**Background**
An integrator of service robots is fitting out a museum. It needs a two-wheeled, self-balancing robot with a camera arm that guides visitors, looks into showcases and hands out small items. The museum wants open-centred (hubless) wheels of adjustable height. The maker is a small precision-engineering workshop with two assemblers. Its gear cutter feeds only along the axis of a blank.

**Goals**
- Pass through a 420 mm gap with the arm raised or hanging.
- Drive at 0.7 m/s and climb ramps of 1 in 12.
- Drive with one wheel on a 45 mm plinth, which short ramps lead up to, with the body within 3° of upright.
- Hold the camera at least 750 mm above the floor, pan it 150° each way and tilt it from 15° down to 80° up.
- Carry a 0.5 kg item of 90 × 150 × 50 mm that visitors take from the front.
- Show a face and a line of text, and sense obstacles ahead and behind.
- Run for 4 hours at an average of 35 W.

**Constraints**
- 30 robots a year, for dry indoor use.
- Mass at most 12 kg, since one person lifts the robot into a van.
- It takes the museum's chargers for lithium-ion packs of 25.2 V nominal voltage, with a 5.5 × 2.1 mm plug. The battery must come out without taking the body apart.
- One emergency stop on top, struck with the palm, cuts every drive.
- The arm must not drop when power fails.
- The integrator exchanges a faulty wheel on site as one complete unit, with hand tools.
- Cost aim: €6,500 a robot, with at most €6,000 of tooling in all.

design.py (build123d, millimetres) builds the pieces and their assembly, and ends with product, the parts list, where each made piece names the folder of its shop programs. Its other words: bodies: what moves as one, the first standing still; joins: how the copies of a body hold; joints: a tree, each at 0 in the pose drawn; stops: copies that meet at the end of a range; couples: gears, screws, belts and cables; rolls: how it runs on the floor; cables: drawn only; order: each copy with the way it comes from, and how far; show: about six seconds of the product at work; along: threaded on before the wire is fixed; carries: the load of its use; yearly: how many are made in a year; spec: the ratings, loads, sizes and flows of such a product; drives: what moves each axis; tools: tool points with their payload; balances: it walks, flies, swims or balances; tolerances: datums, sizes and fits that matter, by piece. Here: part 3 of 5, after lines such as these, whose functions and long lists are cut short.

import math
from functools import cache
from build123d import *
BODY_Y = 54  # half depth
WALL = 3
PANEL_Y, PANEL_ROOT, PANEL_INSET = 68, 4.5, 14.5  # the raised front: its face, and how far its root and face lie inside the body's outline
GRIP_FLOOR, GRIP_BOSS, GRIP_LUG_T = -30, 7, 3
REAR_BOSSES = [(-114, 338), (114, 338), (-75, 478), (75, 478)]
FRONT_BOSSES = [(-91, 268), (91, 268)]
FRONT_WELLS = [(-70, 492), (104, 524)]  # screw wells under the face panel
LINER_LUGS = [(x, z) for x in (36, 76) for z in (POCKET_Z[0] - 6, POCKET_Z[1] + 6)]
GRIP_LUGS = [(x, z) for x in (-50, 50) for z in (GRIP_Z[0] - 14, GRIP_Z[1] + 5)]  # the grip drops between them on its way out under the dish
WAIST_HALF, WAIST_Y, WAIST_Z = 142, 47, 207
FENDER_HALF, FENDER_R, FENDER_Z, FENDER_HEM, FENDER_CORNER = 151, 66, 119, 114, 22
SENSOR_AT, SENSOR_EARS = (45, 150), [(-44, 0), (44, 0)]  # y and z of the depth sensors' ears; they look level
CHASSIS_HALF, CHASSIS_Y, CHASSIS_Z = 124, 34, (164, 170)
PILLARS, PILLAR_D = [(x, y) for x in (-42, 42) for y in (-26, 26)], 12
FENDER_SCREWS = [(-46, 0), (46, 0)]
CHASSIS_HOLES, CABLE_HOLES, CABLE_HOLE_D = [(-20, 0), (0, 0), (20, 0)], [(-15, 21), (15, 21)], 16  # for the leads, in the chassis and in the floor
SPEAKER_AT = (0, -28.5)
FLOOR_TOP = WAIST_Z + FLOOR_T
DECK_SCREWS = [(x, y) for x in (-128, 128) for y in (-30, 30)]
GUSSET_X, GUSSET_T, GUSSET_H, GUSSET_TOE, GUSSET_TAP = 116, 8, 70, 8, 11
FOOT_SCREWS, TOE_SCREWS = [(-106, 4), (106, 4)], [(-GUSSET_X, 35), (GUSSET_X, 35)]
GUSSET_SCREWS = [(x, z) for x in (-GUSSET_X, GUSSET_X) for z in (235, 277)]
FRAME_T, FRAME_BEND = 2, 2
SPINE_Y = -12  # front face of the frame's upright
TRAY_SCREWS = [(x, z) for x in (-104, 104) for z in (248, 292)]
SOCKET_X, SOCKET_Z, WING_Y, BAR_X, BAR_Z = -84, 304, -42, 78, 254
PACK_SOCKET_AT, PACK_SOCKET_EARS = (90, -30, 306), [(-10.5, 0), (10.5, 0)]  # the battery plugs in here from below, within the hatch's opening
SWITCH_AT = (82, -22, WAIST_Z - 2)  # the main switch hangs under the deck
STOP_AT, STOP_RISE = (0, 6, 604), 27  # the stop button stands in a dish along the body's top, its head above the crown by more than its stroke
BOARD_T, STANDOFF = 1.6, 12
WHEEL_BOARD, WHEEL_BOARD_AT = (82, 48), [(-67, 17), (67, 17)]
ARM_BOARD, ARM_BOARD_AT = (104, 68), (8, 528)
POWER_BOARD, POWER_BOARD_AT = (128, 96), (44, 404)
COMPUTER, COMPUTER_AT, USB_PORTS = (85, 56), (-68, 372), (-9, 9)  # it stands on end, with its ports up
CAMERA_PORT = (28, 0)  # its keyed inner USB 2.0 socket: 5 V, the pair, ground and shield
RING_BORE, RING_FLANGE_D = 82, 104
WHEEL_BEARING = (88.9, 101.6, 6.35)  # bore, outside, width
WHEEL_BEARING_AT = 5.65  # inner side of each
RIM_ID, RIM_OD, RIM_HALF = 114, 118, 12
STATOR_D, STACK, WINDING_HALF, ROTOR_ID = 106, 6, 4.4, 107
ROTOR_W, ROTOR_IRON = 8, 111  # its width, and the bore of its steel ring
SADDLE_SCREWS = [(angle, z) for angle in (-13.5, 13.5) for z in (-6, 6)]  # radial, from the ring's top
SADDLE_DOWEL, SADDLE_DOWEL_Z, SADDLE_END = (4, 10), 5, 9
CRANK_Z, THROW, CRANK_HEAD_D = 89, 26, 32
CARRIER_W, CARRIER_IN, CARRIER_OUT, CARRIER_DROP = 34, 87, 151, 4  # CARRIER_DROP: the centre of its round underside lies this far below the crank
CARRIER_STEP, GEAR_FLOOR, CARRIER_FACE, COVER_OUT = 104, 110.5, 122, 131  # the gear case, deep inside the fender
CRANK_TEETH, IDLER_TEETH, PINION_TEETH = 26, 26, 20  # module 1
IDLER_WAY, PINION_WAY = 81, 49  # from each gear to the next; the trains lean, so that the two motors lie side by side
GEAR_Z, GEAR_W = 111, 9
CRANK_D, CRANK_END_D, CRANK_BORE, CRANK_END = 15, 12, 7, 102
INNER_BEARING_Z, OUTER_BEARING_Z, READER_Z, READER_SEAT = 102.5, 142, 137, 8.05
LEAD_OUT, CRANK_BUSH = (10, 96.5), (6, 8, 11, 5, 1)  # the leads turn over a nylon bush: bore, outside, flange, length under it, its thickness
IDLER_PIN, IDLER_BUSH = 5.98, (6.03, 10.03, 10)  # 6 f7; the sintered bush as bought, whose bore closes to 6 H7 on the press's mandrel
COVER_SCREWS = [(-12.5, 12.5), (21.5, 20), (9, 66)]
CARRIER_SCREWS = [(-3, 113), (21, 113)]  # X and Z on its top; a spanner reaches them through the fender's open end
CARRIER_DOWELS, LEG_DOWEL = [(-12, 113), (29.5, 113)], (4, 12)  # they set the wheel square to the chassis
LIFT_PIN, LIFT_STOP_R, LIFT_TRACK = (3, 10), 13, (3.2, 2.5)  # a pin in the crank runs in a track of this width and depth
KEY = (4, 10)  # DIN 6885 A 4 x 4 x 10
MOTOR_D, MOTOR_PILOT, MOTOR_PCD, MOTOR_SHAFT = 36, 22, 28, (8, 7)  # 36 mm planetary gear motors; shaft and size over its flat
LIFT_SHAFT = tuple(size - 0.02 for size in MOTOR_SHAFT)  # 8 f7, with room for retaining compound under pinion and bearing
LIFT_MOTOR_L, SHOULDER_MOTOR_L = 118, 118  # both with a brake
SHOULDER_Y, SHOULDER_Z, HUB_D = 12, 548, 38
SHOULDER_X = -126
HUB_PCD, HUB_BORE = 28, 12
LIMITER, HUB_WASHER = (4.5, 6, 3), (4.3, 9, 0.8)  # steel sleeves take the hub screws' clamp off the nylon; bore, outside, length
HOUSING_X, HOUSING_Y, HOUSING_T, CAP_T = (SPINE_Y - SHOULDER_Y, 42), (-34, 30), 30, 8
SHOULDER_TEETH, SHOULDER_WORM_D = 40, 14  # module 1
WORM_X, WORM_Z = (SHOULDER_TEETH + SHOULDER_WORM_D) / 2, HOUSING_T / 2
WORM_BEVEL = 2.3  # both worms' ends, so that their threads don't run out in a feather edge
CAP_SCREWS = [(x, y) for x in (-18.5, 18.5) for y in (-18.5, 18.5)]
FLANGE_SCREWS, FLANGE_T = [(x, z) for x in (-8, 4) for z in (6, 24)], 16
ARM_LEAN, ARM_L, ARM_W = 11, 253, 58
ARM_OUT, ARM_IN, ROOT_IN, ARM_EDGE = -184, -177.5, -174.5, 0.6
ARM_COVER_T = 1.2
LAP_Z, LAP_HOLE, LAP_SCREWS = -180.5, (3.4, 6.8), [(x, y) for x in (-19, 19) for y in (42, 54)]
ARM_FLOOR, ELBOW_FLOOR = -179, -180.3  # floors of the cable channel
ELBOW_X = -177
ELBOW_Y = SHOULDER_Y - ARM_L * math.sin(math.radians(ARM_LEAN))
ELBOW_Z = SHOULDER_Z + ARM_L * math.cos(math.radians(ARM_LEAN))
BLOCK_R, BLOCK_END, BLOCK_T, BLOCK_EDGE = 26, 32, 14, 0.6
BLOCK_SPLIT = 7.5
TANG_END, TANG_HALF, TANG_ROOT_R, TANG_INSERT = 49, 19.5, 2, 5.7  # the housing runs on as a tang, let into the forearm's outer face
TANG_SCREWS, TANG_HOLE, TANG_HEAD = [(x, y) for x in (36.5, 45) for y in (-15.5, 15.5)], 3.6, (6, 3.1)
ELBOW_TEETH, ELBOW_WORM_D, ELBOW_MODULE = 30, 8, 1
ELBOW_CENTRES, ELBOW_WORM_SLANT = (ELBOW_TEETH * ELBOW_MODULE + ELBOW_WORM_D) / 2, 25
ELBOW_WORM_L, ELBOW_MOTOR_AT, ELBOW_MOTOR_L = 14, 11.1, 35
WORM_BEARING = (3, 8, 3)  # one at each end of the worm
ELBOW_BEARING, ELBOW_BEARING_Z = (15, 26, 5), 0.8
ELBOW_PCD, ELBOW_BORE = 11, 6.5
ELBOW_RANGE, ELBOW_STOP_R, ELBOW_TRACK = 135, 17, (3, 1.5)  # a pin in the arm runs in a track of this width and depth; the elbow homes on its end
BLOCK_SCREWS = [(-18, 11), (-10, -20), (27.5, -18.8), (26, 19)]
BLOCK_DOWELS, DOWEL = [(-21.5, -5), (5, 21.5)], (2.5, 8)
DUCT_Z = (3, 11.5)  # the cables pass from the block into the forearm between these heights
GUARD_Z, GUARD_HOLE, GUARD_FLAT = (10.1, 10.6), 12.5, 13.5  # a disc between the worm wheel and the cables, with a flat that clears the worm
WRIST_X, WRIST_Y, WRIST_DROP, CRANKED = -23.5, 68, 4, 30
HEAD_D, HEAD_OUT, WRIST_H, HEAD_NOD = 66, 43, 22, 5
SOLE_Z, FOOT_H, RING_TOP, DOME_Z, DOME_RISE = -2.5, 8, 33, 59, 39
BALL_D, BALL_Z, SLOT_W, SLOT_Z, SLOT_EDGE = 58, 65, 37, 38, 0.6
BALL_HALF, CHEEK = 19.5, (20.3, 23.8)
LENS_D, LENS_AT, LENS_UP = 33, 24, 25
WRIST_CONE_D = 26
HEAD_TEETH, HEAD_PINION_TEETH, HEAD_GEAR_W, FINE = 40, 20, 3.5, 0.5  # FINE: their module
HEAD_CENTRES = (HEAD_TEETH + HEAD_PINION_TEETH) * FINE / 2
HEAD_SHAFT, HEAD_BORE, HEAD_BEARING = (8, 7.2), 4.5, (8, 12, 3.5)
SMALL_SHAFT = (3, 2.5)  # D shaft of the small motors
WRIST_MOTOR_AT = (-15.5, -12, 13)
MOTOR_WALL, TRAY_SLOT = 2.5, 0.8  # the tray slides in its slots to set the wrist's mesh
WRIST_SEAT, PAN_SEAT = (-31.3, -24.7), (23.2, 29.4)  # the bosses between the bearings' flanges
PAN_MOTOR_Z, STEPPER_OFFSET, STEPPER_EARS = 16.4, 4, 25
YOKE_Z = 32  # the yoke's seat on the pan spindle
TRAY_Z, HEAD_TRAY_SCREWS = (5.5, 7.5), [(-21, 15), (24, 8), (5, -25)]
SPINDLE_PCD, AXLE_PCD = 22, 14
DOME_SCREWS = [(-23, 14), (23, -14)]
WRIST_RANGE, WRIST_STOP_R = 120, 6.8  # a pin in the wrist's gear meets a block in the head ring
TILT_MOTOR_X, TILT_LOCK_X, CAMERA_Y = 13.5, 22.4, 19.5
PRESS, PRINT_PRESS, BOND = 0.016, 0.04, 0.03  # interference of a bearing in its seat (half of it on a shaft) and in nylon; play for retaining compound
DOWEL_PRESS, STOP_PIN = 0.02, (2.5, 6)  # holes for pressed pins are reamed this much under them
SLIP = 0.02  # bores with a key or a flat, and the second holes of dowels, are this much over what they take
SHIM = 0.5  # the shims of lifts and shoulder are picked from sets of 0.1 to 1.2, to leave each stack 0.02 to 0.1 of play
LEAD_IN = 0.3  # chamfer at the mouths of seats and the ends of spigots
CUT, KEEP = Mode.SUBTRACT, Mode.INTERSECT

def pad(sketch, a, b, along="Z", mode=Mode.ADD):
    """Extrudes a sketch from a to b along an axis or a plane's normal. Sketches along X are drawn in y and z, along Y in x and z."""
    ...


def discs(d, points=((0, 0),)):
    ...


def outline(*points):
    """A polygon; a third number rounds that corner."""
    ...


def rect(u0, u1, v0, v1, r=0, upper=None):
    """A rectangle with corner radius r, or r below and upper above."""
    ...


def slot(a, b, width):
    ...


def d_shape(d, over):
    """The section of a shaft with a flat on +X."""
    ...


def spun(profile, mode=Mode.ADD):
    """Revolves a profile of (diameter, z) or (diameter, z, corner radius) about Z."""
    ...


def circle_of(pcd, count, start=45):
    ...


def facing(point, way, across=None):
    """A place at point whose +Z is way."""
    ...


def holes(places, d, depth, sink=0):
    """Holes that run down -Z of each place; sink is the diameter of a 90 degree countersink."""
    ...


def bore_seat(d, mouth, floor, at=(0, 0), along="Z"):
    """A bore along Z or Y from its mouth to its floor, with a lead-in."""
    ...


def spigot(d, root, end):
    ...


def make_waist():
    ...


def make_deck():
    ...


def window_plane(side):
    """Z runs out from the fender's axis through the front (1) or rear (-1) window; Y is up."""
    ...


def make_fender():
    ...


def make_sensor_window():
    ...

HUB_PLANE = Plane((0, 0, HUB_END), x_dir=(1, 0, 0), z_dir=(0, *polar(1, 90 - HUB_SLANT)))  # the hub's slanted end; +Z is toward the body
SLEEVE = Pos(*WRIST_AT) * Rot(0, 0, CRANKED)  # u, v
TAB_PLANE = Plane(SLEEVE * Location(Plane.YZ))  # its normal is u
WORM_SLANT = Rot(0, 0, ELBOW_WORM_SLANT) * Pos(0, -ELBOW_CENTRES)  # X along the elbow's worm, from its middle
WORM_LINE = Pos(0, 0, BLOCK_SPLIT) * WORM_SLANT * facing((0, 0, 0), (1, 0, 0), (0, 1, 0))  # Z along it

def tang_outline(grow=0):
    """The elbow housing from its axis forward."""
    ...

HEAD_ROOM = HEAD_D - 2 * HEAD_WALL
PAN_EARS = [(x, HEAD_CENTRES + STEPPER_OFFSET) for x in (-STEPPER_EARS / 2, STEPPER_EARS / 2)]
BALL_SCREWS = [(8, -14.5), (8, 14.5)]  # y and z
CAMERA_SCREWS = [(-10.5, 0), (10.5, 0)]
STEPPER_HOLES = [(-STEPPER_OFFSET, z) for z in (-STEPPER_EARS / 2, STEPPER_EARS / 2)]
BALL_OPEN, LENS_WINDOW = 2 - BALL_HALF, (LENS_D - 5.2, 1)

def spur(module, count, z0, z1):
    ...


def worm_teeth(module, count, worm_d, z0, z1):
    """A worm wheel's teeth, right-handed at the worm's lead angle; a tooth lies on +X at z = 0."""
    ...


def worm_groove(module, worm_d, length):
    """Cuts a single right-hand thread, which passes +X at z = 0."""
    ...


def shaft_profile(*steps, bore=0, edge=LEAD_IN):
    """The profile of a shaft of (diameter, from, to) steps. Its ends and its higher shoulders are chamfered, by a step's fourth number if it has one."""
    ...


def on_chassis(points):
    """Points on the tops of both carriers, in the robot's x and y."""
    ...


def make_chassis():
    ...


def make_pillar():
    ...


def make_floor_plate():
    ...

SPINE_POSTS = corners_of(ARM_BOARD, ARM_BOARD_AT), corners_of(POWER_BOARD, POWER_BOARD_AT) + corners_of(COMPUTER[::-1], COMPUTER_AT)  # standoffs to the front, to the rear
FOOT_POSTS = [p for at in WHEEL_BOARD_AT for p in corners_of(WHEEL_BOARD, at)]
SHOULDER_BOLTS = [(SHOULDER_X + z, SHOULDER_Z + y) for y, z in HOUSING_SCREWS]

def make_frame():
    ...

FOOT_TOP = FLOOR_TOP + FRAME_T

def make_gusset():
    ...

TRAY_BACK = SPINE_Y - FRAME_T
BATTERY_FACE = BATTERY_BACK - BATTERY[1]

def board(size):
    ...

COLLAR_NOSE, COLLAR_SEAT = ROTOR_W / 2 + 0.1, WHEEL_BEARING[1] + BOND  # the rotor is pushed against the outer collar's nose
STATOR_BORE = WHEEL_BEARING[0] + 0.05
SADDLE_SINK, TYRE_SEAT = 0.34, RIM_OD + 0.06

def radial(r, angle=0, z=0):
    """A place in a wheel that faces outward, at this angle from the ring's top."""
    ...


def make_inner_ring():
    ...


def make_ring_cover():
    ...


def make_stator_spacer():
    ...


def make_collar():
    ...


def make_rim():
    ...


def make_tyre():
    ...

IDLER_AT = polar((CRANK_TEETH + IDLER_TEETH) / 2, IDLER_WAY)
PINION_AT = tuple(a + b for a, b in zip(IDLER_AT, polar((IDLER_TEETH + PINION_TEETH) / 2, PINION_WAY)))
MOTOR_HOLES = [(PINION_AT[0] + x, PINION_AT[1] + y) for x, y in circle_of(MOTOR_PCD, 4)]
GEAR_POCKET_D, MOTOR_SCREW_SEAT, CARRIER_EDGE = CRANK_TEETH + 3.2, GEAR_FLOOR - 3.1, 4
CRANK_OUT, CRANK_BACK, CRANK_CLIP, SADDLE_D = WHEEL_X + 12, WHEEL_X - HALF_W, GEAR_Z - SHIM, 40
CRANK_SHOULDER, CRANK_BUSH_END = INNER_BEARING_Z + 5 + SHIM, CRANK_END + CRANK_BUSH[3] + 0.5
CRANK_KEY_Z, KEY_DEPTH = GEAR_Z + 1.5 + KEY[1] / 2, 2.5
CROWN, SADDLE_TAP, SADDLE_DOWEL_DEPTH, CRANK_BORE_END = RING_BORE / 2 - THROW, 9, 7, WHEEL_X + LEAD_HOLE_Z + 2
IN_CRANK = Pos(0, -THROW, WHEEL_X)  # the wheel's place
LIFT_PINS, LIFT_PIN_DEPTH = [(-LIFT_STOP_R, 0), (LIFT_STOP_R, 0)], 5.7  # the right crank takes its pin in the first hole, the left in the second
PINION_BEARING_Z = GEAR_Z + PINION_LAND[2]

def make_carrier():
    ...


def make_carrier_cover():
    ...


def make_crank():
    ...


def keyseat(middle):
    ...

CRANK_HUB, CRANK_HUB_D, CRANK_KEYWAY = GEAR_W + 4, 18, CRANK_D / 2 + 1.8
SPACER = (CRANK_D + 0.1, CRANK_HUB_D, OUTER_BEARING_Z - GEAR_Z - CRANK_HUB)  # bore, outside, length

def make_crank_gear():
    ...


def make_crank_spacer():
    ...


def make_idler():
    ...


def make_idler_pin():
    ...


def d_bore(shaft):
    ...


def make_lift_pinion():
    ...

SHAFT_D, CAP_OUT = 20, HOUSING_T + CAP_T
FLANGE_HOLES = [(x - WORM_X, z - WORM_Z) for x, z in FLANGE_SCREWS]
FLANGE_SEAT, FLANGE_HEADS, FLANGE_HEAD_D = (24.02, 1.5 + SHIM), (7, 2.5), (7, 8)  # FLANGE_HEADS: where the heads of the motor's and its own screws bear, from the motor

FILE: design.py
# ---------------------------------------------------------------- elbow
ELBOW_WHEEL = [(ELBOW_BEARING[0] + PRESS / 2, ARM_IN - ELBOW_X - BLOCK_SPLIT, ELBOW_BEARING_Z + ELBOW_BEARING[2] - BLOCK_SPLIT), (18.5, -1.7, -1.3), (ELBOW_MODULE * (ELBOW_TEETH + 2), -1.3, 2.4)]  # about the worm's level
ELBOW_ROOM_D, ELBOW_TAP = ELBOW_WHEEL[-1][0] + 1, 7
ELBOW_LIP, BLOCK_HOLE = 22, (2.2, 4.5)
CAP_ROOM, LEAD_ROOM_D, CAP_DOWEL, BLOCK_TAP = 5.3, 26, (DOWEL[0] + 0.03, 3.5), 4.8
WORM_REACH = ELBOW_WORM_L / 2 + WORM_BEARING[2] + 0.03  # to the shoulders that take the worm's thrust
SHAFT_ROOM, CAP_PLUG = 2.8, 2.75  # half width and depth of the channel along the worm's axis, and of the lug that shuts its end
WORM_ROUNDS = [("room for the worm", 10.5, -ELBOW_WORM_L / 2, ELBOW_WORM_L / 2), ("seats of the worm's bearings", WORM_BEARING[1] + BOND, -WORM_REACH, WORM_REACH)]  # half in each half of the block: diameter, from, to


def block_outline():
    return discs(2 * BLOCK_R) + outline((0, -BLOCK_R), (BLOCK_END, -BLOCK_R, 1.5), (BLOCK_END, BLOCK_R, 1.5), (0, BLOCK_R))


def worm_beds():
    """The flat-floored beds of the worm drive in both halves of the elbow block: name, outline and depth from the split."""
    reliefs = rect(ELBOW_MOTOR_AT, ELBOW_MOTOR_AT + 2.8, -7.9, 7.9, 1.3)
    beds = [("room for the shaft", rect(-WORM_REACH - 0.9, ELBOW_MOTOR_AT + 3, -SHAFT_ROOM, SHAFT_ROOM, 1.3), SHAFT_ROOM),
            ("bed of the motor", rect(ELBOW_MOTOR_AT, 40, -6.2, 6.2) + reliefs, 5.03)]  # the motor follows the worm's bearings, and is only kept from turning
    return [(name, WORM_SLANT * bed, depth) for name, bed, depth in beds]


def housing_beds():
    """The housing's channel runs out at its rim, for the cutter of the round beds."""
    beds = [("way for the cutter", rect(-BLOCK_R + 2, 3 - WORM_REACH, -SHAFT_ROOM, SHAFT_ROOM, 1.3), SHAFT_ROOM), ("room for the encoder", rect(34, TANG_END + 3, -6.6, 6.6, 1.3), 5.5)]
    return worm_beds() + [(name, WORM_SLANT * bed, depth) for name, bed, depth in beds]


def cap_plug():
    """A lug on the cap, which shuts that channel."""
    return WORM_SLANT * rect(-BLOCK_R, -WORM_REACH - 0.9, -CAP_PLUG, CAP_PLUG)


def cap_duct():
    return slot((8, 3), (18, sum(DUCT_Z) / 2), DUCT_Z[1] - DUCT_Z[0]) + slot((18, sum(DUCT_Z) / 2), (BLOCK_END + 4, sum(DUCT_Z) / 2), DUCT_Z[1] - DUCT_Z[0])


def elbow_track():
    """The stop pin's track, two degrees longer at each end than the elbow's range."""
    with BuildSketch() as s:
        SlotArc(CenterArc((0, 0), ELBOW_STOP_R, 90 + ARM_LEAN - ELBOW_RANGE - 2, 2 * ELBOW_RANGE + 4, mode=Mode.PRIVATE), ELBOW_TRACK[0])
    return s.sketch


def make_elbow_housing():
    seat = ELBOW_BEARING_Z + ELBOW_BEARING[2]
    with BuildPart() as p:
        pad(discs(2 * BLOCK_R) + tang_outline(), 0, BLOCK_SPLIT)
        chamfer(p.edges().group_by(Axis.Z)[0], LEAD_IN)
        pad(discs(ELBOW_LIP), 0, ELBOW_BEARING_Z, mode=CUT)
        bore_seat(ELBOW_BEARING[1] + BOND, seat, ELBOW_BEARING_Z)
        pad(discs(ELBOW_ROOM_D), seat, BLOCK_SPLIT, mode=CUT)
        pad(discs(TANG_HOLE, TANG_SCREWS), 0, BLOCK_SPLIT, mode=CUT)
        pad(discs(TANG_HEAD[0], TANG_SCREWS), 0, TANG_HEAD[1], mode=CUT)
        for _, bed, depth in housing_beds():
            pad(bed, BLOCK_SPLIT - depth, BLOCK_SPLIT, mode=CUT)
        for _, d, a, b in WORM_ROUNDS:
            pad(discs(d), a, b, Plane(WORM_LINE), CUT)
        pad(discs(DOWEL[0] - DOWEL_PRESS, BLOCK_DOWELS), 0, BLOCK_SPLIT, mode=CUT)
        pad(elbow_track(), 0, ELBOW_TRACK[1], mode=CUT)
        holes([facing((x, y, 0), (0, 0, -1)) for x, y in BLOCK_SCREWS], BLOCK_HOLE[0], BLOCK_SPLIT, sink=BLOCK_HOLE[1])
    return p.part


def make_elbow_cap():
    with BuildPart() as p:
        pad(block_outline(), BLOCK_SPLIT, BLOCK_T)
        chamfer(p.edges().group_by(Axis.Z)[-1], BLOCK_EDGE)
        pad(cap_plug() & block_outline(), BLOCK_SPLIT - CAP_PLUG, BLOCK_SPLIT)
        pad(discs(ELBOW_ROOM_D), BLOCK_SPLIT, GUARD_Z[1], mode=CUT)
        pad(discs(LEAD_ROOM_D) + cap_duct(), BLOCK_SPLIT, BLOCK_SPLIT + CAP_ROOM, mode=CUT)
        for _, bed, depth in worm_beds():
            pad(bed, BLOCK_SPLIT, BLOCK_SPLIT + depth, mode=CUT)
        for _, d, a, b in WORM_ROUNDS:
            pad(discs(d), a, b, Plane(WORM_LINE), CUT)
        pad(discs(CAP_DOWEL[0], BLOCK_DOWELS), BLOCK_SPLIT, BLOCK_SPLIT + CAP_DOWEL[1], mode=CUT)
        pad(discs(2, BLOCK_SCREWS), BLOCK_SPLIT, BLOCK_SPLIT + BLOCK_TAP, mode=CUT)
    return p.part


def guard_outline():
    return discs(ELBOW_ROOM_D - 0.4) - discs(GUARD_HOLE) - Rot(0, 0, ELBOW_WORM_SLANT) * rect(-BLOCK_R, BLOCK_R, -BLOCK_R, -GUARD_FLAT)


def make_lead_guard():
    with BuildPart() as p:
        pad(guard_outline(), 0, GUARD_Z[1] - GUARD_Z[0])
    return p.part


def make_elbow_wheel():
    foot, top = ELBOW_WHEEL[0][1], ELBOW_WHEEL[-1][2]
    with BuildPart() as p:
        spigot(ELBOW_WHEEL[0][0], ELBOW_WHEEL[0][2], foot)
        pad(discs(ELBOW_WHEEL[1][0]), *ELBOW_WHEEL[1][1:])
        worm_teeth(ELBOW_MODULE, ELBOW_TEETH, ELBOW_WORM_D, *ELBOW_WHEEL[2][1:])
        spun([(0, foot), (ELBOW_BORE, foot), (ELBOW_BORE, top - (GUARD_HOLE - ELBOW_BORE) / 2), (GUARD_HOLE, top), (0, top)], CUT)
        pad(discs(2, circle_of(ELBOW_PCD, 4)), foot, foot + ELBOW_TAP, mode=CUT)
    return p.part


ELBOW_WORM = [(4.3, -ELBOW_WORM_L / 2, -6), (ELBOW_WORM_D + 2 * ELBOW_MODULE, -6, 6, WORM_BEVEL), (4.3, 6, ELBOW_WORM_L / 2)]


def make_elbow_worm():
    with BuildPart() as p:
        spun(shaft_profile(*ELBOW_WORM, edge=0.1))
        worm_groove(ELBOW_MODULE, ELBOW_WORM_D, ELBOW_WORM_L)
        pad(d_bore(SMALL_SHAFT), -ELBOW_WORM_L / 2, ELBOW_WORM_L / 2, mode=CUT)
    return p.part


# ---------------------------------------------------------------- wrist and pan
BEARING_FLANGE, GEAR_LAND, GEAR_LAND_D, AXLE_TAP = 0.8, 0.4, 9.4, 4.6
JOURNAL = HEAD_BEARING[0] - SLIP  # 8 f7: it slides through both inner rings, and retaining compound holds them
HEAD_CLIP, HEAD_CLIP_RING = (7.6, 0.5), (9.4, 0.4)  # groove, and the spiral retaining ring in it, which has no lugs
HEAD_SHIM = (8.05, 10, 0.4)  # picked from 0.1 to 0.7, to take up what the sintered boss is long or short
AXLE_SEAT, AXLE_GEAR = HEAD_OUT + WRIST_SEAT[0] - BEARING_FLANGE, HEAD_OUT + WRIST_SEAT[1] + BEARING_FLANGE  # from the forearm's tab
AXLE_SHIM = AXLE_GEAR + GEAR_LAND + HEAD_GEAR_W
AXLE_CLIP = AXLE_SHIM + HEAD_SHIM[2]
SPINDLE_SEAT, SPINDLE_GEAR = PAN_SEAT[1] + BEARING_FLANGE, PAN_SEAT[0] - BEARING_FLANGE
SPINDLE_SHIM = SPINDLE_GEAR - GEAR_LAND - HEAD_GEAR_W
SPINDLE_CLIP = SPINDLE_SHIM - HEAD_SHIM[2]
AXLE_END, SPINDLE_END, BUSH_MOUTH = AXLE_CLIP + 1.5, SPINDLE_CLIP - 1.5, HEAD_BORE + 2 * LEAD_IN
WRIST_AXLE = [(HEAD_BORE + 1.6, -1.5), (8, -1.5), (8, 0), (WRIST_CONE_D, 0), (WRIST_CONE_D, 2.5), (WRIST_CONE_D - 6, 5.8), (12, 7.8), (9.2, 7.8), (9.2, AXLE_SEAT), (JOURNAL, AXLE_SEAT), (JOURNAL, AXLE_CLIP), (HEAD_CLIP[0], AXLE_CLIP),
              (HEAD_CLIP[0], AXLE_CLIP + HEAD_CLIP[1]), (JOURNAL, AXLE_CLIP + HEAD_CLIP[1]), (JOURNAL, AXLE_CLIP + 1.25), (7.5, AXLE_END), (BUSH_MOUTH, AXLE_END), (HEAD_BORE, AXLE_END - LEAD_IN), (HEAD_BORE, -0.7)]

PAN_SPINDLE = [(HEAD_BORE, SPINDLE_END + LEAD_IN), (BUSH_MOUTH, SPINDLE_END), (7.5, SPINDLE_END), (JOURNAL, SPINDLE_CLIP - 1.25), (JOURNAL, SPINDLE_CLIP - HEAD_CLIP[1]), (HEAD_CLIP[0], SPINDLE_CLIP - HEAD_CLIP[1]), (HEAD_CLIP[0], SPINDLE_CLIP), (JOURNAL, SPINDLE_CLIP), (JOURNAL, SPINDLE_SEAT),
               (9.2, SPINDLE_SEAT), (9.2, YOKE_Z - 1.5), (28, YOKE_Z - 1.5), (28, YOKE_Z), (HEAD_BORE + 2.4, YOKE_Z), (HEAD_BORE, YOKE_Z - 1.2)]
HEAD_FLAT = HEAD_SHAFT[1] - HEAD_SHAFT[0] / 2


def make_wrist_axle():
    with BuildPart() as p:
        spun(WRIST_AXLE)
        pad(rect(HEAD_FLAT, 6, -6, 6), AXLE_GEAR, AXLE_CLIP + 2, mode=CUT)
        pad(discs(2, circle_of(AXLE_PCD, 3, 60)), 0, AXLE_TAP, mode=CUT)
    return p.part


def make_pan_spindle():
    with BuildPart() as p:
        spun(PAN_SPINDLE)
        pad(rect(HEAD_FLAT, 6, -6, 6), SPINDLE_CLIP - 2, SPINDLE_GEAR, mode=CUT)
        pad(discs(2.4, circle_of(SPINDLE_PCD, 3, 0)), YOKE_Z - 2, YOKE_Z, mode=CUT)
    return p.part


def make_head_gear():
    with BuildPart() as p:
        spur(FINE, HEAD_TEETH, GEAR_LAND, GEAR_LAND + HEAD_GEAR_W)
        pad(discs(GEAR_LAND_D), 0, GEAR_LAND)
        pad(d_bore(HEAD_SHAFT), 0, GEAR_LAND + HEAD_GEAR_W, mode=CUT)
        pad(discs(STOP_PIN[0] - DOWEL_PRESS, [(0, -WRIST_STOP_R)]), 0, GEAR_LAND + HEAD_GEAR_W, mode=CUT)  # only the wrist's gear gets its pin
    return p.part


def make_head_pinion():
    with BuildPart() as p:
        spur(FINE, HEAD_PINION_TEETH, 0, HEAD_GEAR_W)
        pad(d_bore(SMALL_SHAFT), 0, HEAD_GEAR_W, mode=CUT)
    return p.part


def make_head_tray():
    x, y, z = WRIST_MOTOR_AT
    with BuildPart() as p:
        pad(discs(HEAD_ROOM - 3.6), *TRAY_Z)
        # wall, ribs and rest for the wrist motor
        pad(rect(y - 8.3, y + 8.3, TRAY_Z[1], z + 5) - discs(2 * WRIST_STOP_R + 3.6, [(0, WRIST_H)]), x - MOTOR_WALL, x, "X")
        for side, top in ((-1, z + 5), (1, z + 1)):
            pad(outline((x, TRAY_Z[1]), (x + 11, TRAY_Z[1]), (x, top)), *sorted((y + 6.3 * side, y + 8.3 * side)), "Y")
        pad(rect(x, x + 22, y - 5, y + 5), TRAY_Z[1], z - 5)
        pad(discs(4.2, [(y, z)]) + discs(2, [(y - 4.5, z), (y + 4.5, z)]), x - MOTOR_WALL, x, "X", CUT)
        pad(rect(x - 10, x - 3.5, y - 4, y + 4), *TRAY_Z, mode=CUT)
        pad(rect(-16.5, 16.5, 8, HEAD_D, 5), *TRAY_Z, mode=CUT)  # the pan motor goes in through here
        for u, v in HEAD_TRAY_SCREWS:
            pad(slot((u, v - TRAY_SLOT / 2), (u, v + TRAY_SLOT / 2), 2.4), *TRAY_Z, mode=CUT)
    return p.part


# ---------------------------------------------------------------- bought parts
@cache
def screw(standard, d, length):
    """The head stands on z = 0 and the shank points to -z; a countersunk head lies below z = 0."""
    across, high = {"ISO4762": {2: (3.8, 2), 3: (5.5, 3), 4: (7, 4), 5: (8.5, 5)}, "ISO7380": {3: (5.7, 1.65), 4: (7.6, 2.2)}, "ISO7045": {1.6: (3.2, 1.3), 2: (4, 1.6)},
                    "ISO4017": {5: (8, 3.5)}, "ISO10642": {2: (4.48, 1.24), 3: (6.72, 1.86)}, "TAPPING": {2.2: (4.2, 1.8), 2.9: (5.5, 2.4)}}[standard][d]
    point = (0.2 * d, 0.8 * d) if standard == "TAPPING" else (0.76 * d, 0.12 * d)
    shank = [(0, -length), (point[0], -length), (d, point[1] - length)]
    head = {"ISO10642": [(d, -high), (across, 0)], "ISO4762": [(d, 0), (across, 0), (across, 0.9 * high), (0.9 * across, high)]}.get(standard, [(d, 0), (across, 0), (across, 0.35 * high), (0.6 * across, high)])
    top = head[-1][1]
    with BuildPart() as p:
        spun(shank + head + [(0, top)])
        hexagon_head = standard == "ISO4017"
        with BuildSketch(Plane.XY.offset(top)):
            RegularPolygon(across / 2 if hexagon_head else 0.36 * d, 6, major_radius=False)
        extrude(amount=-high if hexagon_head else -0.55 * high, mode=Mode.ADD if hexagon_head else CUT)
    return p.part


@cache
def sleeve(bore, d, length):
    """A pin, bush, insert, standoff or ring, from z = 0 up."""
    with BuildPart() as p:
        pad(discs(d) - discs(bore) if bore else discs(d), 0, length)
    return p.part


@cache
def inner_ring_of(bore, d, width):
    land, edge = bore + 0.32 * (d - bore), min(0.3, 0.04 * (d - bore))
    with BuildPart() as p:
        spun([(bore, edge), (bore + 2 * edge, 0), (land, 0), (land, width), (bore + 2 * edge, width), (bore, width - edge)])
    return p.part


@cache
def outer_ring_of(bore, d, width, flange=0):
    """With its balls and seals; a flange lies at z = 0."""
    with BuildPart() as p:
        spun(shaft_profile((d, 0, width), edge=min(0.3, 0.04 * (d - bore))))
        if flange:
            pad(discs(flange), 0, BEARING_FLANGE)
        pad(discs(bore + 0.37 * (d - bore)), 0, width, mode=CUT)
        for z in (0, width - 0.2):  # the seals lie below the faces
            pad(discs(d - 0.32 * (d - bore)), z, z + 0.2, mode=CUT)
    return p.part


@cache
def circlip(groove, thickness, across):
    with BuildPart() as p:
        pad(discs(across, [(0.3, 0)]) - discs(groove) - rect(-across, 0, -0.6, 0.6), 0, thickness)
    return p.part


def make_spiral_ring():
    across, thickness = HEAD_CLIP_RING
    with BuildPart() as p:
        pad(discs(across) - discs(HEAD_CLIP[0]) - rect(0, across, -0.6, 0.6), 0, thickness)
    return p.part


def shim(shaft, d):
    return sleeve(shaft + 0.05, d, SHIM)


@cache
def insert(length):
    with BuildPart() as p:
        pad(discs(4) - discs(3), -length, 0)
    return p.part


@cache
def lead_bush(bore, d, flange, length, thickness):
    """Its flange lies under z = 0, and its mouth there is rounded."""
    with BuildPart() as p:
        spun([(bore, length), (d - 0.2, length), (d + PRINT_PRESS, length - 0.5), (d + PRINT_PRESS, 0), (flange, 0), (flange, -thickness), (bore, -thickness, thickness)])
    return p.part


def make_cable_bush():
    with BuildPart() as p:
        spun([(13.4, -8.4), (CABLE_HOLE_D - 0.8, -8.4), (CABLE_HOLE_D + 0.8, -6.2), (CABLE_HOLE_D - 0.4, -6.2), (CABLE_HOLE_D - 0.4, 0), (19, 0), (19, 1.4), (13.4, 1.4, 1)])
        pad(rect(-10, 10, -0.8, 0.8) + rect(-0.8, 0.8, -10, 10), -8.4, -0.5, mode=CUT)
    return p.part


def make_lead_grommet():
    with BuildPart() as p:
        spun([(5, -6), (LEAD_OUT[0] - 0.6, -6), (LEAD_OUT[0] + 0.4, -5), (LEAD_OUT[0] + 0.4, 0), (13, 0), (13, 1.2), (5, 1.2)])
    return p.part


def make_cable_clip():
    """Its foot sticks on z = 0; the leads run along x."""
    high = SHOULDER_Y - SPINE_Y
    with BuildPart() as p:
        pad(rect(-6, 6, -6, 6, 1), 0, 1.5)
        pad(rect(-2, 2, 0, high) + discs(10, [(0, high)]) - discs(7, [(0, high)]), -2, 2, "X")
    return p.part


def make_clinch_nut():
    with BuildPart() as p:
        spun([(3, -0.9), (4.2, -0.9), (4.2, 0), (6.3, 0), (6.3, 1.5), (3, 1.5)])
    return p.part


def make_key():
    with BuildPart() as p:
        pad(keyseat(0), 0, KEY[0])
    return p.part


def make_panel_nut():
    with BuildPart() as p:
        with BuildSketch():
            RegularPolygon(6.5, 6, major_radius=False)
            Circle(4, mode=CUT)
        extrude(amount=4)
    return p.part


def make_wheel_stator():
    with BuildPart() as p:
        spun([(STATOR_BORE, -STACK / 2), (93, -STACK / 2), (93, -WINDING_HALF, 0.8), (STATOR_D - 2, -WINDING_HALF, 0.8), (STATOR_D - 2, -STACK / 2), (STATOR_D, -STACK / 2),
              (STATOR_D, STACK / 2), (STATOR_D - 2, STACK / 2), (STATOR_D - 2, WINDING_HALF, 0.8), (93, WINDING_HALF, 0.8), (93, STACK / 2), (STATOR_BORE, STACK / 2)])
    return p.part


@cache
def gear_motor(length):
    """Its front face lies on z = 0: gearbox, motor, and the cap over encoder and brake."""
    with BuildPart() as p:
        spun([(0, -length), (MOTOR_D - 3, -length, 1), (MOTOR_D - 3, 16 - length), (MOTOR_D - 0.4, 16 - length), (MOTOR_D - 0.4, -39), (MOTOR_D, -39), (MOTOR_D, 0, 0.4),
              (MOTOR_PILOT, 0), (MOTOR_PILOT, 2.5), (MOTOR_SHAFT[0] + 0.06, 2.5), (MOTOR_SHAFT[0] + 0.06, -8), (0, -8)])
        pad(discs(3, circle_of(MOTOR_PCD, 4)), -7, 0, mode=CUT)
    return p.part


@cache
def motor_shaft(shaft, inside, length, flat_from):
    with BuildPart() as p:
        pad(discs(shaft[0]), -inside, flat_from)
        pad(d_shape(*shaft), flat_from, length)
    return p.part


@cache
def micro_motor(length):
    """12 x 10 gear motor with its encoder; the front face lies on z = 0."""
    with BuildPart() as p:
        pad(rect(-6, 6, -5, 5), -9, 0)
        pad(discs(12) & rect(-6, 6, -5, 5), 8 - length, -9)
        pad(rect(-6, 6, -5, 5), 6 - length, 7 - length)
        pad(discs(9), -length, 8 - length)
        pad(discs(4), 0, 0.8)
        pad(discs(SMALL_SHAFT[0] + 0.06), -4, 0.8, mode=CUT)
        pad(discs(1.6, [(-4.5, 0), (4.5, 0)]), -2.2, 0, mode=CUT)
    return p.part


def make_stepper():
    """20 mm geared stepper; the ears' face lies on z = 0 and the can's centre at +Y."""
    ears = [(x, STEPPER_OFFSET) for x in (-STEPPER_EARS / 2, STEPPER_EARS / 2)]
    with BuildPart() as p:
        pad(discs(20, [(0, STEPPER_OFFSET)]), -14, 0)
        pad(slot(*ears, 5) - discs(2.3, ears), -0.8, 0)
        pad(discs(6), 0, 1.5)
        pad(discs(SMALL_SHAFT[0] + 0.06), -4, 1.5, mode=CUT)
    return p.part


def make_camera():
    """Sensor board, lens holder and M12 x 0.5 lens; the holder's ears bear on z = 0."""
    with BuildPart() as p:
        pad(rect(-12, 12, -10, 10, 1.5), -7, -5.6)
        pad(rect(-7.5, 7.5, -7.5, 7.5, 1), -5.6, 0)
        pad(slot(*CAMERA_SCREWS, 4.6) - discs(2, CAMERA_SCREWS), -4, 0)
        pad(discs(14), 0, 3)
    return p.part


def make_depth_sensor():
    """Its ears bear on z = 0 and it looks along +y."""
    with BuildPart() as p:
        pad(rect(-36, 36, -9, 5, 3), -6, 6, "Y")
        pad(slot(*SENSOR_EARS, 8) - discs(3.2, SENSOR_EARS), -1.5, 0)
        pad(discs(8, [(-25, -2), (0, -2), (25, -2)]), 6, 7, "Y")
    return p.part


@cache
def panel(width, height, thickness, r=0):
    with BuildPart() as p:
        pad(rect(-width / 2, width / 2, -height / 2, height / 2, r), 0, thickness)
    return p.part


def make_computer():
    with BuildPart() as p:
        add(board(COMPUTER))
        pad(rect(-8, 20, -14, 14), BOARD_T, 10)  # heat sink
        pad(rect(-20, 30, 21, 26), BOARD_T, 10)  # pin header
        pad(Pos(*CAMERA_PORT) * rect(-2.1, 2.1, -4.8, 4.8), BOARD_T, BOARD_T + 4.3)
        for y in USB_PORTS:
            pad(rect(-COMPUTER[0] / 2, -25, y - 6.5, y + 6.5), BOARD_T, 17)
    return p.part


def make_speaker():
    with BuildPart() as p:
        spun([(24, 0), (28, 0), (28, 2), (16, 3.5), (16, 5), (0, 5), (0, 1.5)])
    return p.part


def make_main_switch():
    with BuildPart() as p:
        pad(rect(-9.5, 9.5, -6.35, 6.35), -11, 0)
        pad(rect(-10.5, 10.5, -7.5, 7.5, 1), 0, 2)
        pad(outline((-8.3, 2), (8.3, 2), (8.3, 5), (-8.3, 3)), -5, 5, "Y")
        for side in (1, -1):  # snap legs and terminals
            pad(outline((side * 9.5, -2.1), (side * 10.1, -2.1), (side * 9.5, -7)), -3, 3, "Y")
            pad(rect(side * 3.1, side * 3.9, -2.4, 2.4), -17, -11)
    return p.part


def make_charging_socket():
    with BuildPart() as p:
        spun([(0, -13), (6.5, -13), (6.5, -8), (8, -8), (8, 0), (10, 0), (10, 2), (5.7, 2), (5.7, -7), (2, -7), (2, 1), (0, 1)])
    return p.part


def make_pack_socket():
    """XT60; its flange bears on z = 0, and the plug comes from +z."""
    with BuildPart() as p:
        pad(rect(-13.5, 13.5, -5.5, 5.5, 2) - discs(2.6, PACK_SOCKET_EARS), 0, 2)
        pad(rect(-7.9, 7.9, -4.2, 4.2, 1), -12, 0)
        pad(rect(-7, 7, -3.4, 3.4, 1), -6, 2, mode=CUT)
        pad(discs(3.5, [(-3.6, 0), (3.6, 0)]), -16, 0)
    return p.part


STOP_THREAD = 9.5


def make_stop_button():
    """Its collar bears on z = 0."""
    with BuildPart() as p:
        spun([(0, -STOP_THREAD), (16, -STOP_THREAD), (16, 0), (20, 0), (20, 5, 1.2), (13, 5), (13, STOP_RISE - 14), (30, STOP_RISE - 14, 1.5), (30, STOP_RISE, 7), (0, STOP_RISE)])
    return p.part


def make_stop_nut():
    with BuildPart() as p:
        pad(discs(20) - discs(16) - discs(2, circle_of(20, 12)), 0, 4)
    return p.part


def make_stop_contacts():
    """They clip on the button's end, at z = 0."""
    with BuildPart() as p:
        pad(rect(-10, 10, -10, 10, 2), -6, 0)
        pad(rect(-9, 9, -9, 9), -18.5, -6)
        for x in (-4.5, 4.5):
            for y in (-5, 5):
                pad(rect(x - 1.4, x + 1.4, y - 0.25, y + 0.25), -24.5, -18.5)
    return p.part


# ---------------------------------------------------------------- places
X, Y, Z = Vector(1, 0, 0), Vector(0, 1, 0), Vector(0, 0, 1)
FLIP = Rot(180, 0, 0)
SIDEWAYS = Location(Plane.YZ)
LEGS = [Pos(0, 0, CRANK_Z) * Rot(0, 0, turn) * SIDEWAYS for turn in (0, 180)]  # right, left
CRANKS = [leg * Rot(0, 0, turn) for leg, turn in zip(LEGS, (0, 180))]
WHEELS = [crank * IN_CRANK for crank in CRANKS]
WHEEL_SIDES = [wheel * side for wheel in WHEELS for side in (Pos(), FLIP)]
LIFT_MOTORS = [leg * Pos(*PINION_AT, CARRIER_STEP) for leg in LEGS]

SHOULDER = Pos(SHOULDER_X, SHOULDER_Y, SHOULDER_Z) * SIDEWAYS
SHAFT = SHOULDER * Rot(0, 0, ARM_LEAN)
WORM_AXIS = SHOULDER * facing((WORM_X, 0, WORM_Z), Y, X)
WORM = WORM_AXIS * Rot(0, 0, 180 - SHOULDER_TEETH * ARM_LEAN)
MOTOR_FLANGE = WORM_AXIS * Pos(0, 0, HOUSING_Y[0])
SHOULDER_MOTOR = MOTOR_FLANGE * Pos(0, 0, -FLANGE_T)
ARM = Pos(0, SHOULDER_Y, SHOULDER_Z) * SIDEWAYS * Rot(0, 0, ARM_LEAN)
HUB = ARM * Location(HUB_PLANE)

FOREARM = Pos(ELBOW_X, ELBOW_Y, ELBOW_Z)
ELBOW = FOREARM * SIDEWAYS
ELBOW_WORM_AXIS = ELBOW * WORM_LINE
ELBOW_WORM_TURNED = ELBOW_WORM_AXIS * Rot(0, 0, -ELBOW_TEETH * (ARM_LEAN + 90 - ELBOW_WORM_SLANT))
WRIST = FOREARM * Location(TAB_PLANE) * Pos(0, -WRIST_DROP)
AXLE = WRIST
HEAD = FOREARM * SLEEVE * Pos(0, 0, -WRIST_DROP) * Rot(-HEAD_NOD, 0, 0) * Pos(HEAD_OUT, 0, -WRIST_H)
DOME = HEAD * Rot(0, 0, -CRANKED)
BALL = DOME * Pos(0, 0, BALL_Z) * Rot(LENS_UP, 0, 0)
LENS = BALL * facing((0, LENS_AT, 0), Y, X)
WRIST_MOTOR = HEAD * facing(WRIST_MOTOR_AT, -X, Y)
PAN_MOTOR = HEAD * Pos(0, HEAD_CENTRES, PAN_MOTOR_Z)
TILT_MOTOR = BALL * facing((TILT_MOTOR_X, 0, 0), X, Z)


def in_mesh(towards, turned, gear=HEAD_TEETH, pinion=HEAD_PINION_TEETH):
    """How far a pinion is turned, if its gear is turned so far and lies opposite the direction towards."""
    return towards + 180 + 180 / pinion - (turned - towards) * gear / pinion


CRANK_GEAR_TURN = 90
IDLER_TURN = in_mesh(IDLER_WAY, CRANK_GEAR_TURN, CRANK_TEETH, IDLER_TEETH)
LIFT_PINIONS = [place * Rot(0, 0, in_mesh(PINION_WAY, IDLER_TURN, IDLER_TEETH, PINION_TEETH)) for place in LIFT_MOTORS]
WRIST_PINION_TURN = -in_mesh(math.degrees(math.atan2(WRIST_MOTOR_AT[2] - WRIST_H, WRIST_MOTOR_AT[1])), HEAD_NOD)
WRIST_PINION = WRIST_MOTOR * Rot(0, 0, WRIST_PINION_TURN)
PAN_PINION = PAN_MOTOR * Rot(0, 0, in_mesh(90, -CRANKED))

WHEEL_BOARDS = [Pos(x, y, FLOOR_TOP + STANDOFF) * Rot(0, 0, 180 * (x < 0)) for x, y in WHEEL_BOARD_AT]
ARM_BOARD_PLACE = facing((ARM_BOARD_AT[0], TRAY_BACK + STANDOFF, ARM_BOARD_AT[1]), Y, -X)
POWER_BOARD_PLACE = facing((POWER_BOARD_AT[0], SPINE_Y - STANDOFF, POWER_BOARD_AT[1]), -Y, X)
COMPUTER_PLACE = facing((COMPUTER_AT[0], SPINE_Y - STANDOFF, COMPUTER_AT[1]), -Y, -Z)
POSTS = [Pos(x, y, FLOOR_TOP) for x, y in FOOT_POSTS] + [facing((x, TRAY_BACK, z), Y) for x, z in SPINE_POSTS[0]] + [facing((x, SPINE_Y, z), -Y) for x, z in SPINE_POSTS[1]]
WINDOWS = [Location(window_plane(side)) for side in (1, -1)]
SENSORS = [Rot(0, 0, turn) * Pos(0, *SENSOR_AT) for turn in (0, 180)]
SWITCH, SOCKET_PLACE, PACK_SOCKET, STOP = facing(SWITCH_AT, -Z, X), facing((SOCKET_X, WING_Y, SOCKET_Z), -Y, X), facing(PACK_SOCKET_AT, -Z, X), Pos(STOP_AT)


def down(points, z, places=(Pos(),), way=Z):
    """Screws at points of each place's XY plane, their heads toward way."""
    return [place * facing((x, y, z), way) for place in places for x, y in points]


def across(points, y, way):
    return [facing((x, y, z), way) for x, z in points]


def on_side(points, x, place, way=-X):
    return [place * facing((x, y, z), way) for y, z in points]


SCREWS = {  # name: standard, thread, length, places
    "Saddle screw, thread lock": ("ISO10642", 3, 10, [wheel * radial(WHEEL_BEARING[0] / 2 - SADDLE_SINK, *at) for wheel in WHEELS for at in SADDLE_SCREWS]),
    "Lift motor screw, thread lock": ("ISO4762", 3, 8, down(MOTOR_HOLES, MOTOR_SCREW_SEAT, LEGS)),
    "Carrier cover screw": ("ISO4762", 3, 25, down(COVER_SCREWS, CARRIER_STEP, LEGS, -Z)),
    "Carrier screw, thread lock": ("ISO4017", 5, 16, down(on_chassis(CARRIER_SCREWS), CHASSIS_Z[1])),
    "Lower pillar screw": ("ISO4762", 5, 16, down(PILLARS, CHASSIS_Z[0], way=-Z)),
    "Upper pillar screw": ("ISO4762", 5, 16, [Pos(x, y, FLOOR_TOP + FRAME_T * (y > 0)) for x, y in PILLARS]),
    "Fender screw": ("ISO4762", 3, 8, down(FENDER_SCREWS, CHASSIS_Z[1] + WALL)),
    "Sensor screw": ("TAPPING", 2.9, 9.5, down(SENSOR_EARS, -1.5, SENSORS, -Z)),
    "Deck screw": ("TAPPING", 2.9, 16, down(DECK_SCREWS, FLOOR_TOP + 3)),
    "Foot screw": ("ISO4762", 5, 8, down(FOOT_SCREWS, FOOT_TOP)),
    "Toe screw": ("ISO4762", 4, 16, down(TOE_SCREWS, FOOT_TOP + GUSSET_TOE)),
    "Gusset screw": ("ISO4762", 4, 10, across(GUSSET_SCREWS, TRAY_BACK, -Y)),
    "Board screw": ("ISO7380", 3, 6, [post * Pos(0, 0, STANDOFF + BOARD_T) for post in POSTS]),
    "Tray screw": ("ISO7380", 3, 6, across(TRAY_SCREWS, TRAY_BACK - 2, -Y)),
    "Bar screw": ("TAPPING", 2.9, 9.5, across([(-BAR_X, BAR_Z), (BAR_X, BAR_Z)], BATTERY_FACE - FRAME_T, -Y)),
    "Socket screw": ("TAPPING", 2.2, 6.5, down(PACK_SOCKET_EARS, 2, [PACK_SOCKET])),
    "Rear shell screw": ("TAPPING", 2.9, 9.5, across(REAR_BOSSES, SPINE_Y, Y)),
    "Front shell screw": ("TAPPING", 2.9, 9.5, across(FRONT_BOSSES, TRAY_BACK, -Y)),
    "Well screw": ("ISO4762", 3, 8, across(FRONT_WELLS, SPINE_Y + 3, Y)),
    "Liner screw": ("TAPPING", 2.9, 9.5, across(LINER_LUGS, PANEL_Y - 14, -Y)),
    "Grip screw": ("TAPPING", 2.9, 9.5, across(GRIP_LUGS, WALL + GRIP_BOSS + GRIP_LUG_T - BODY_Y, Y)),
    "Housing screw": ("ISO4762", 4, 10, across(SHOULDER_BOLTS, TRAY_BACK, -Y)),
    "Shoulder cap screw": ("ISO4762", 3, 12, down(CAP_SCREWS, CAP_OUT, [SHOULDER])),
    "Shoulder motor screw, thread lock": ("ISO4762", 3, 12, down(circle_of(MOTOR_PCD, 4), FLANGE_HEADS[0], [SHOULDER_MOTOR])),
    "Flange screw": ("ISO4762", 4, 20, down(FLANGE_HOLES, FLANGE_HEADS[1], [SHOULDER_MOTOR], -Z)),
    "Hub screw, thread lock": ("ISO7380", 4, 10, down(circle_of(HUB_PCD, 4), -LIMITER[2] - HUB_WASHER[2], [HUB], -Z)),
    "Lap screw, thread lock": ("ISO10642", 3, 6, down(LAP_SCREWS, ARM_OUT + ARM_COVER_T, [ARM], -Z)),
    "Elbow wheel screw, thread lock": ("ISO4762", 2, 8, down(circle_of(ELBOW_PCD, 4), ELBOW_FLOOR, [ARM * Pos(0, ARM_L)], -Z)),
    "Elbow block screw": ("ISO10642", 2, 10, down(BLOCK_SCREWS, 0, [ELBOW], -Z)),
    "Tang screw, thread lock": ("ISO4762", 3, 10, down(TANG_SCREWS, TANG_HEAD[1], [ELBOW], -Z)),
    "Wrist axle screw, thread lock": ("ISO4762", 2, 6, down(circle_of(AXLE_PCD, 3, 60), -3, [AXLE], -Z)),
    "Wrist motor screw, thread lock": ("ISO7045", 1.6, 4, down([(-4.5, 0), (4.5, 0)], MOTOR_WALL, [WRIST_MOTOR])),
    "Pan motor screw": ("TAPPING", 2.2, 6.5, down(PAN_EARS, PAN_MOTOR_Z - 0.8, [HEAD], -Z)),
    "Head tray screw": ("TAPPING", 2.2, 6.5, down(HEAD_TRAY_SCREWS, TRAY_Z[0], [HEAD], -Z)),
    "Spindle screw": ("TAPPING", 2.2, 6.5, down(circle_of(SPINDLE_PCD, 3, 0), YOKE_Z - 1.5, [DOME], -Z)),
    "Dome screw": ("TAPPING", 2.2, 6.5, down(DOME_SCREWS, RING_TOP + 2.8, [DOME], -Z)),
    "Tilt motor screw": ("TAPPING", 2.2, 6.5, on_side(STEPPER_HOLES, TILT_MOTOR_X - 0.8, BALL)),
    "Tilt lock screw": ("TAPPING", 2.2, 6.5, [DOME * facing((TILT_LOCK_X, -SMALL_SHAFT[0] / 2 - 6.5, BALL_Z), -Y)]),
    "Ball cap screw": ("TAPPING", 2.2, 6.5, on_side(BALL_SCREWS, BALL_OPEN, BALL)),
    "Camera screw": ("ISO7045", 2, 5, down(CAMERA_SCREWS, -3.2, [LENS])),
}


def screws(name):
    *size, places = SCREWS[name]
    return [place * screw(*size) for place in places]


def each(places, piece, shift=Pos()):
    return [place * shift * piece for place in places]


def up(z):
    return Pos(0, 0, z)


B6802, B6801, B6804, B688 = (15, 24, 5), (12, 21, 5), (20, 32, 7), (8, 16, 5)
HEAD_BEARING_FLANGE = 13.6
WRIST_BEARINGS = [AXLE * up(AXLE_SEAT), AXLE * up(AXLE_GEAR) * FLIP]
PAN_BEARINGS = [HEAD * up(SPINDLE_SEAT) * FLIP, HEAD * up(SPINDLE_GEAR)]
TILT_BEARING = DOME * facing((-CHEEK[1], 0, BALL_Z), X)
ELBOW_WORM_BEARINGS = [ELBOW_WORM_AXIS * up(z) for z in (-ELBOW_WORM_L / 2 - WORM_BEARING[2], ELBOW_WORM_L / 2)]
SHOULDER_BEARINGS = [SHOULDER, SHOULDER * up(CAP_OUT - 7)]
READER_L, LIFT_RING_D, SHOULDER_RING_D = 12, 24, 35

if __name__ == "__main__":
    assembly = Compound(children=[
        # base
        up(CHASSIS_Z[0]) * make_chassis(),  # Chassis-1
        *each([Pos(x, y, CHASSIS_Z[1]) for x, y in PILLARS], make_pillar()),  # Pillar
        make_fender(),  # Fender-1
        *each(WINDOWS, make_sensor_window(), up(FENDER_R - 2)),  # Sensor window
        *each(SENSORS, make_depth_sensor()),  # Depth sensor
        make_deck(),  # Deck-1
        make_waist(),  # Waist-1
        up(WAIST_Z) * make_floor_plate(),  # Floor plate-1
        Pos(*SPEAKER_AT, FLOOR_TOP) * make_speaker(),  # Speaker-1
        *each(down(CHASSIS_HOLES, CHASSIS_Z[1]) + down(CABLE_HOLES, FLOOR_TOP), make_cable_bush()),  # Cable bush
        # lifts
        *each(LEGS, make_carrier()),  # Carrier
        *each(LEGS, make_carrier_cover()),  # Carrier cover
        *each(down(on_chassis(CARRIER_DOWELS), CHASSIS_Z[0] - LEG_DOWEL[1] / 2), sleeve(0, *LEG_DOWEL)),  # Carrier dowel
        *each(LIFT_MOTORS, gear_motor(LIFT_MOTOR_L)),  # Lift motor
        *each(LIFT_PINIONS, motor_shaft(LIFT_SHAFT, 8, 20, 5)),  # Lift motor shaft
        *each(LIFT_PINIONS, make_lift_pinion(), up(GEAR_Z - CARRIER_STEP)),  # Lift pinion
        *each(LEGS, inner_ring_of(*B688), Pos(*PINION_AT, PINION_BEARING_Z)),  # Pinion bearing inner
        *each(LEGS, outer_ring_of(*B688), Pos(*PINION_AT, PINION_BEARING_Z)),  # Pinion bearing outer
        *each(LEGS, make_idler_pin(), Pos(*IDLER_AT, CARRIER_STEP)),  # Idler pin

        *each(LEGS, sleeve(*IDLER_BUSH), Pos(*IDLER_AT, GEAR_FLOOR + 0.1)),  # Idler bush
        *each(LEGS, make_idler(), Pos(*IDLER_AT, GEAR_Z) * Rot(0, 0, IDLER_TURN)),  # Idler
        *each(CRANKS, make_crank()),  # Crank
        *each([crank * Pos(*at, CRANK_BACK + LIFT_PIN_DEPTH) * FLIP for crank, at in zip(CRANKS, LIFT_PINS)], sleeve(0, *LIFT_PIN)),  # Lift stop pin
        *each(CRANKS, make_key(), facing((0, CRANK_D / 2 - KEY_DEPTH, CRANK_KEY_Z), Y, X)),  # Crank key
        *each(CRANKS, make_crank_gear(), up(GEAR_Z) * Rot(0, 0, CRANK_GEAR_TURN)),  # Crank gear
        *each(CRANKS, make_crank_spacer(), up(GEAR_Z + CRANK_HUB)),  # Crank spacer
        *each(CRANKS, shim(CRANK_D, 21), up(CRANK_CLIP)),  # Crank shim
        *each(CRANKS, circlip(14.3, 1, 20), up(CRANK_CLIP - 1)),  # Crank circlip
        *each(CRANKS, shim(CRANK_END_D, 15), up(CRANK_SHOULDER - SHIM)),  # Crank end shim
        *each(CRANKS, lead_bush(*CRANK_BUSH), up(CRANK_END)),  # Crank lead bush
        *each(CRANKS, inner_ring_of(*B6802), up(OUTER_BEARING_Z)),  # Crank bearing inner
        *each(LEGS, outer_ring_of(*B6802), up(OUTER_BEARING_Z)),  # Crank bearing outer
        *each(CRANKS, inner_ring_of(*B6801), up(INNER_BEARING_Z)),  # Crank end bearing inner
        *each(LEGS, outer_ring_of(*B6801), up(INNER_BEARING_Z)),  # Crank end bearing outer
        *each(CRANKS, sleeve(SPACER[1] + 0.04, LIFT_RING_D, 4), up(READER_Z - 2)),  # Lift encoder ring
        *each(LEGS, sleeve(0, 8, READER_L), facing((0, LIFT_RING_D / 2 + 0.5, READER_Z), Y)),  # Lift encoder reader
        *each(LEGS, make_lead_grommet(), facing((0, CARRIER_W / 2, LEAD_OUT[1]), Y)),  # Lead grommet
        # wheels
        *each(WHEELS, make_inner_ring()),  # Inner ring
        *each(WHEELS, sleeve(0, *SADDLE_DOWEL), radial(RING_BORE / 2 - SADDLE_DOWEL_DEPTH, z=SADDLE_DOWEL_Z)),  # Saddle dowel
        *each(WHEELS, make_ring_cover(), FLIP),  # Ring cover
        *each(WHEELS, make_wheel_stator()),  # Wheel stator
        *each(WHEEL_SIDES, make_stator_spacer(), up(STACK / 2)),  # Stator spacer
        *each(WHEELS, sleeve(ROTOR_ID, RIM_ID - 0.04, ROTOR_W), up(COLLAR_NOSE - ROTOR_W)),  # Wheel rotor
        *each(WHEEL_SIDES, inner_ring_of(*WHEEL_BEARING), up(WHEEL_BEARING_AT)),  # Wheel bearing inner
        *each(WHEEL_SIDES, outer_ring_of(*WHEEL_BEARING), up(WHEEL_BEARING_AT)),  # Wheel bearing outer
        *each(WHEEL_SIDES, make_collar()),  # Collar
        *each(WHEELS, make_rim()),  # Rim
        *each(WHEELS, make_tyre()),  # Tyre
        # frame and electrics
        make_frame(),  # Frame-1
        *each([Pos(x - GUSSET_T / 2, 0, 0) * SIDEWAYS for x, _ in TOE_SCREWS], make_gusset()),  # Gusset
        *each(POSTS, sleeve(3, 4.2, STANDOFF)),  # Standoff
        *each(across(TRAY_SCREWS, SPINE_Y, Y) + across(FRONT_WELLS, TRAY_BACK, -Y), make_clinch_nut()),  # Clinch nut
        facing((SHOULDER_X + CAP_OUT + 9, SPINE_Y, SHOULDER_Z), Y, X) * make_cable_clip(),  # Cable clip-1
